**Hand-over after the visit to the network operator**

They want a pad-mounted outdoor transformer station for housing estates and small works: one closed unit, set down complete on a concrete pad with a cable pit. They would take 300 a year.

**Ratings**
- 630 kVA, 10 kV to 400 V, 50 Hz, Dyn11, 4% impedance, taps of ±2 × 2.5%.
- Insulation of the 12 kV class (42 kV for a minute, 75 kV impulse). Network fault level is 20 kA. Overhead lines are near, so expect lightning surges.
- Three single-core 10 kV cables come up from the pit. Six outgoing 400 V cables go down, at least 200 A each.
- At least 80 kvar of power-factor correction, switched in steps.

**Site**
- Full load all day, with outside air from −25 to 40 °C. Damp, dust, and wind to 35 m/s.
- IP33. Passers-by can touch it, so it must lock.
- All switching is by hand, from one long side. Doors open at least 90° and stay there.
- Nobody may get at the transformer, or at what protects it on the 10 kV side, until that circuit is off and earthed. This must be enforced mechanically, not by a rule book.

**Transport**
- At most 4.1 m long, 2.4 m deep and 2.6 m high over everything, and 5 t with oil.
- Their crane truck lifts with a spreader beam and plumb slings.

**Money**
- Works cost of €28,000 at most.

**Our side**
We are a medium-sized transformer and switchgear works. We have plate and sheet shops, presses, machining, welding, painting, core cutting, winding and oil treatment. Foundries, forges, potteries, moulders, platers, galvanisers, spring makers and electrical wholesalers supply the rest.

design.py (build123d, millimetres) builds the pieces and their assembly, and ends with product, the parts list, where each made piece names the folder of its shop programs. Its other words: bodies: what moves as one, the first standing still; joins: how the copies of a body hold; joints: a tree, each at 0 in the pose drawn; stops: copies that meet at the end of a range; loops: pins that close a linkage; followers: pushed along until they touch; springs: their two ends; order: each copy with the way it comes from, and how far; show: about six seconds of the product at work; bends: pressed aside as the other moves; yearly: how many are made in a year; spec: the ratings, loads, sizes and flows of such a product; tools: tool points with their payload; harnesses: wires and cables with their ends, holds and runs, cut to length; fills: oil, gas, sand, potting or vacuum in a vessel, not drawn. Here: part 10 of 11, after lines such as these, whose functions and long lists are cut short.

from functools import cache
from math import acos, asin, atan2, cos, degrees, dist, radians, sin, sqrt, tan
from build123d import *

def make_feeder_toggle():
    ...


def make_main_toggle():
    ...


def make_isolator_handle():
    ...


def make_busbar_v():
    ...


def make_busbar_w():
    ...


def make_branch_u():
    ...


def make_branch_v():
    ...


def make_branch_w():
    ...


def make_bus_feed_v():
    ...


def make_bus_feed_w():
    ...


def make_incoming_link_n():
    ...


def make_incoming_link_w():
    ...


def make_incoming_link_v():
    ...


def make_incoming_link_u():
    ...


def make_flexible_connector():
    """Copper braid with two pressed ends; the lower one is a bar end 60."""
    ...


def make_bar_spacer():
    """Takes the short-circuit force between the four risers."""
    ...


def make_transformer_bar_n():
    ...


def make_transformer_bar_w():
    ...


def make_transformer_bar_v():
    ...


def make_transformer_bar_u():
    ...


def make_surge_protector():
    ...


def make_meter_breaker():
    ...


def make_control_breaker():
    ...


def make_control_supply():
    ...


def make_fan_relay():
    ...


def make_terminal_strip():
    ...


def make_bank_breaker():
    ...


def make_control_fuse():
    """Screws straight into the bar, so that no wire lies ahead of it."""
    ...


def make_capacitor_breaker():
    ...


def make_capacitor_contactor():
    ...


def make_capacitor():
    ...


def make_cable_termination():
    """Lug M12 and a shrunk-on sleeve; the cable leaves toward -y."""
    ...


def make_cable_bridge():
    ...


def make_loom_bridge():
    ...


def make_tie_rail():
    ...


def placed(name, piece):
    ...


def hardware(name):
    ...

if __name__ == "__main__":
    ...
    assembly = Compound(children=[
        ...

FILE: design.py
        *placed("Branch U", make_branch_u()),  # Branch U
        *placed("Busbar V", make_busbar_v()),  # Busbar V
        *placed("Bus feed V", make_bus_feed_v()),  # Bus feed V
        *placed("Branch V", make_branch_v()),  # Branch V
        *placed("Busbar W", make_busbar_w()),  # Busbar W
        *placed("Bus feed W", make_bus_feed_w()),  # Bus feed W
        *placed("Branch W", make_branch_w()),  # Branch W
        *placed("Incoming link N", make_incoming_link_n()),  # Incoming link N
        *placed("Transformer bar N", make_transformer_bar_n()),  # Transformer bar N
        *placed("Incoming link W", make_incoming_link_w()),  # Incoming link W
        *placed("Transformer bar W", make_transformer_bar_w()),  # Transformer bar W
        *placed("Incoming link V", make_incoming_link_v()),  # Incoming link V
        *placed("Transformer bar V", make_transformer_bar_v()),  # Transformer bar V
        *placed("Incoming link U", make_incoming_link_u()),  # Incoming link U
        *placed("Transformer bar U", make_transformer_bar_u()),  # Transformer bar U
        *placed("Flexible connector", make_flexible_connector()),  # Flexible connector
        *placed("Bar spacer", make_bar_spacer()),  # Bar spacer
        *placed("Feeder toggle", make_feeder_toggle()),  # Feeder toggle
        *placed("Main toggle", make_main_toggle()),  # Main toggle
        *placed("Isolator handle", make_isolator_handle()),  # Isolator handle
        *placed("Capacitor", make_capacitor()),  # Capacitor
        *placed("Control breaker", make_control_breaker()),  # Control breaker
        *placed("Meter breaker", make_meter_breaker()),  # Meter breaker
        *placed("Surge protector", make_surge_protector()),  # Surge protector
        *placed("Control supply", make_control_supply()),  # Control supply
        *placed("Fan relay", make_fan_relay()),  # Fan relay
        *placed("Terminal strip", make_terminal_strip()),  # Terminal strip
        *placed("Bank breaker", make_bank_breaker()),  # Bank breaker
        *placed("Control fuse", make_control_fuse()),  # Control fuse
        *placed("Capacitor breaker", make_capacitor_breaker()),  # Capacitor breaker
        *placed("Capacitor contactor", make_capacitor_contactor()),  # Capacitor contactor
        *placed("Loom bridge", make_loom_bridge()),  # Loom bridge
        *hardware("Bracket bolt"),  # Bracket bolt
        *hardware("Board top screw"),  # Board top screw
        *hardware("Feeder screw"),  # Feeder screw
        *hardware("Main screw"),  # Main screw
        *hardware("Feeder terminal bolt"),  # Feeder terminal bolt
        *hardware("Main terminal bolt"),  # Main terminal bolt
        *hardware("Branch bolt"),  # Branch bolt
        *hardware("Insulator foot bolt"),  # Insulator foot bolt
        *hardware("Insulator head bolt"),  # Insulator head bolt
        *hardware("Bus bolt"),  # Bus bolt
        *hardware("Neutral bolt"),  # Neutral bolt
        *hardware("Neutral link bolt"),  # Neutral link bolt
        *hardware("Earth link bolt"),  # Earth link bolt
        *hardware("Board earth bolt"),  # Board earth bolt
        *hardware("Crossing bolt"),  # Crossing bolt
        *hardware("Flag bolt"),  # Flag bolt
        *hardware("CT screw"),  # CT screw
        *hardware("Bank bolt"),  # Bank bolt
        *hardware("Control tap bolt"),  # Control tap bolt
        *hardware("Rail screw"),  # Rail screw
        *placed("Cable termination", make_cable_termination()),  # Cable termination
        *placed("Cable bridge", make_cable_bridge()),  # Cable bridge
        *placed("Tie rail", make_tie_rail()),  # Tie rail
        *hardware("Braid nut"),  # Braid nut
        *hardware("Bond bolt"),  # Bond bolt
        *hardware("Small flange nut"),  # Small flange nut
        *hardware("Large flange nut"),  # Large flange nut
        *hardware("Frame bolt"),  # Frame bolt
    ])
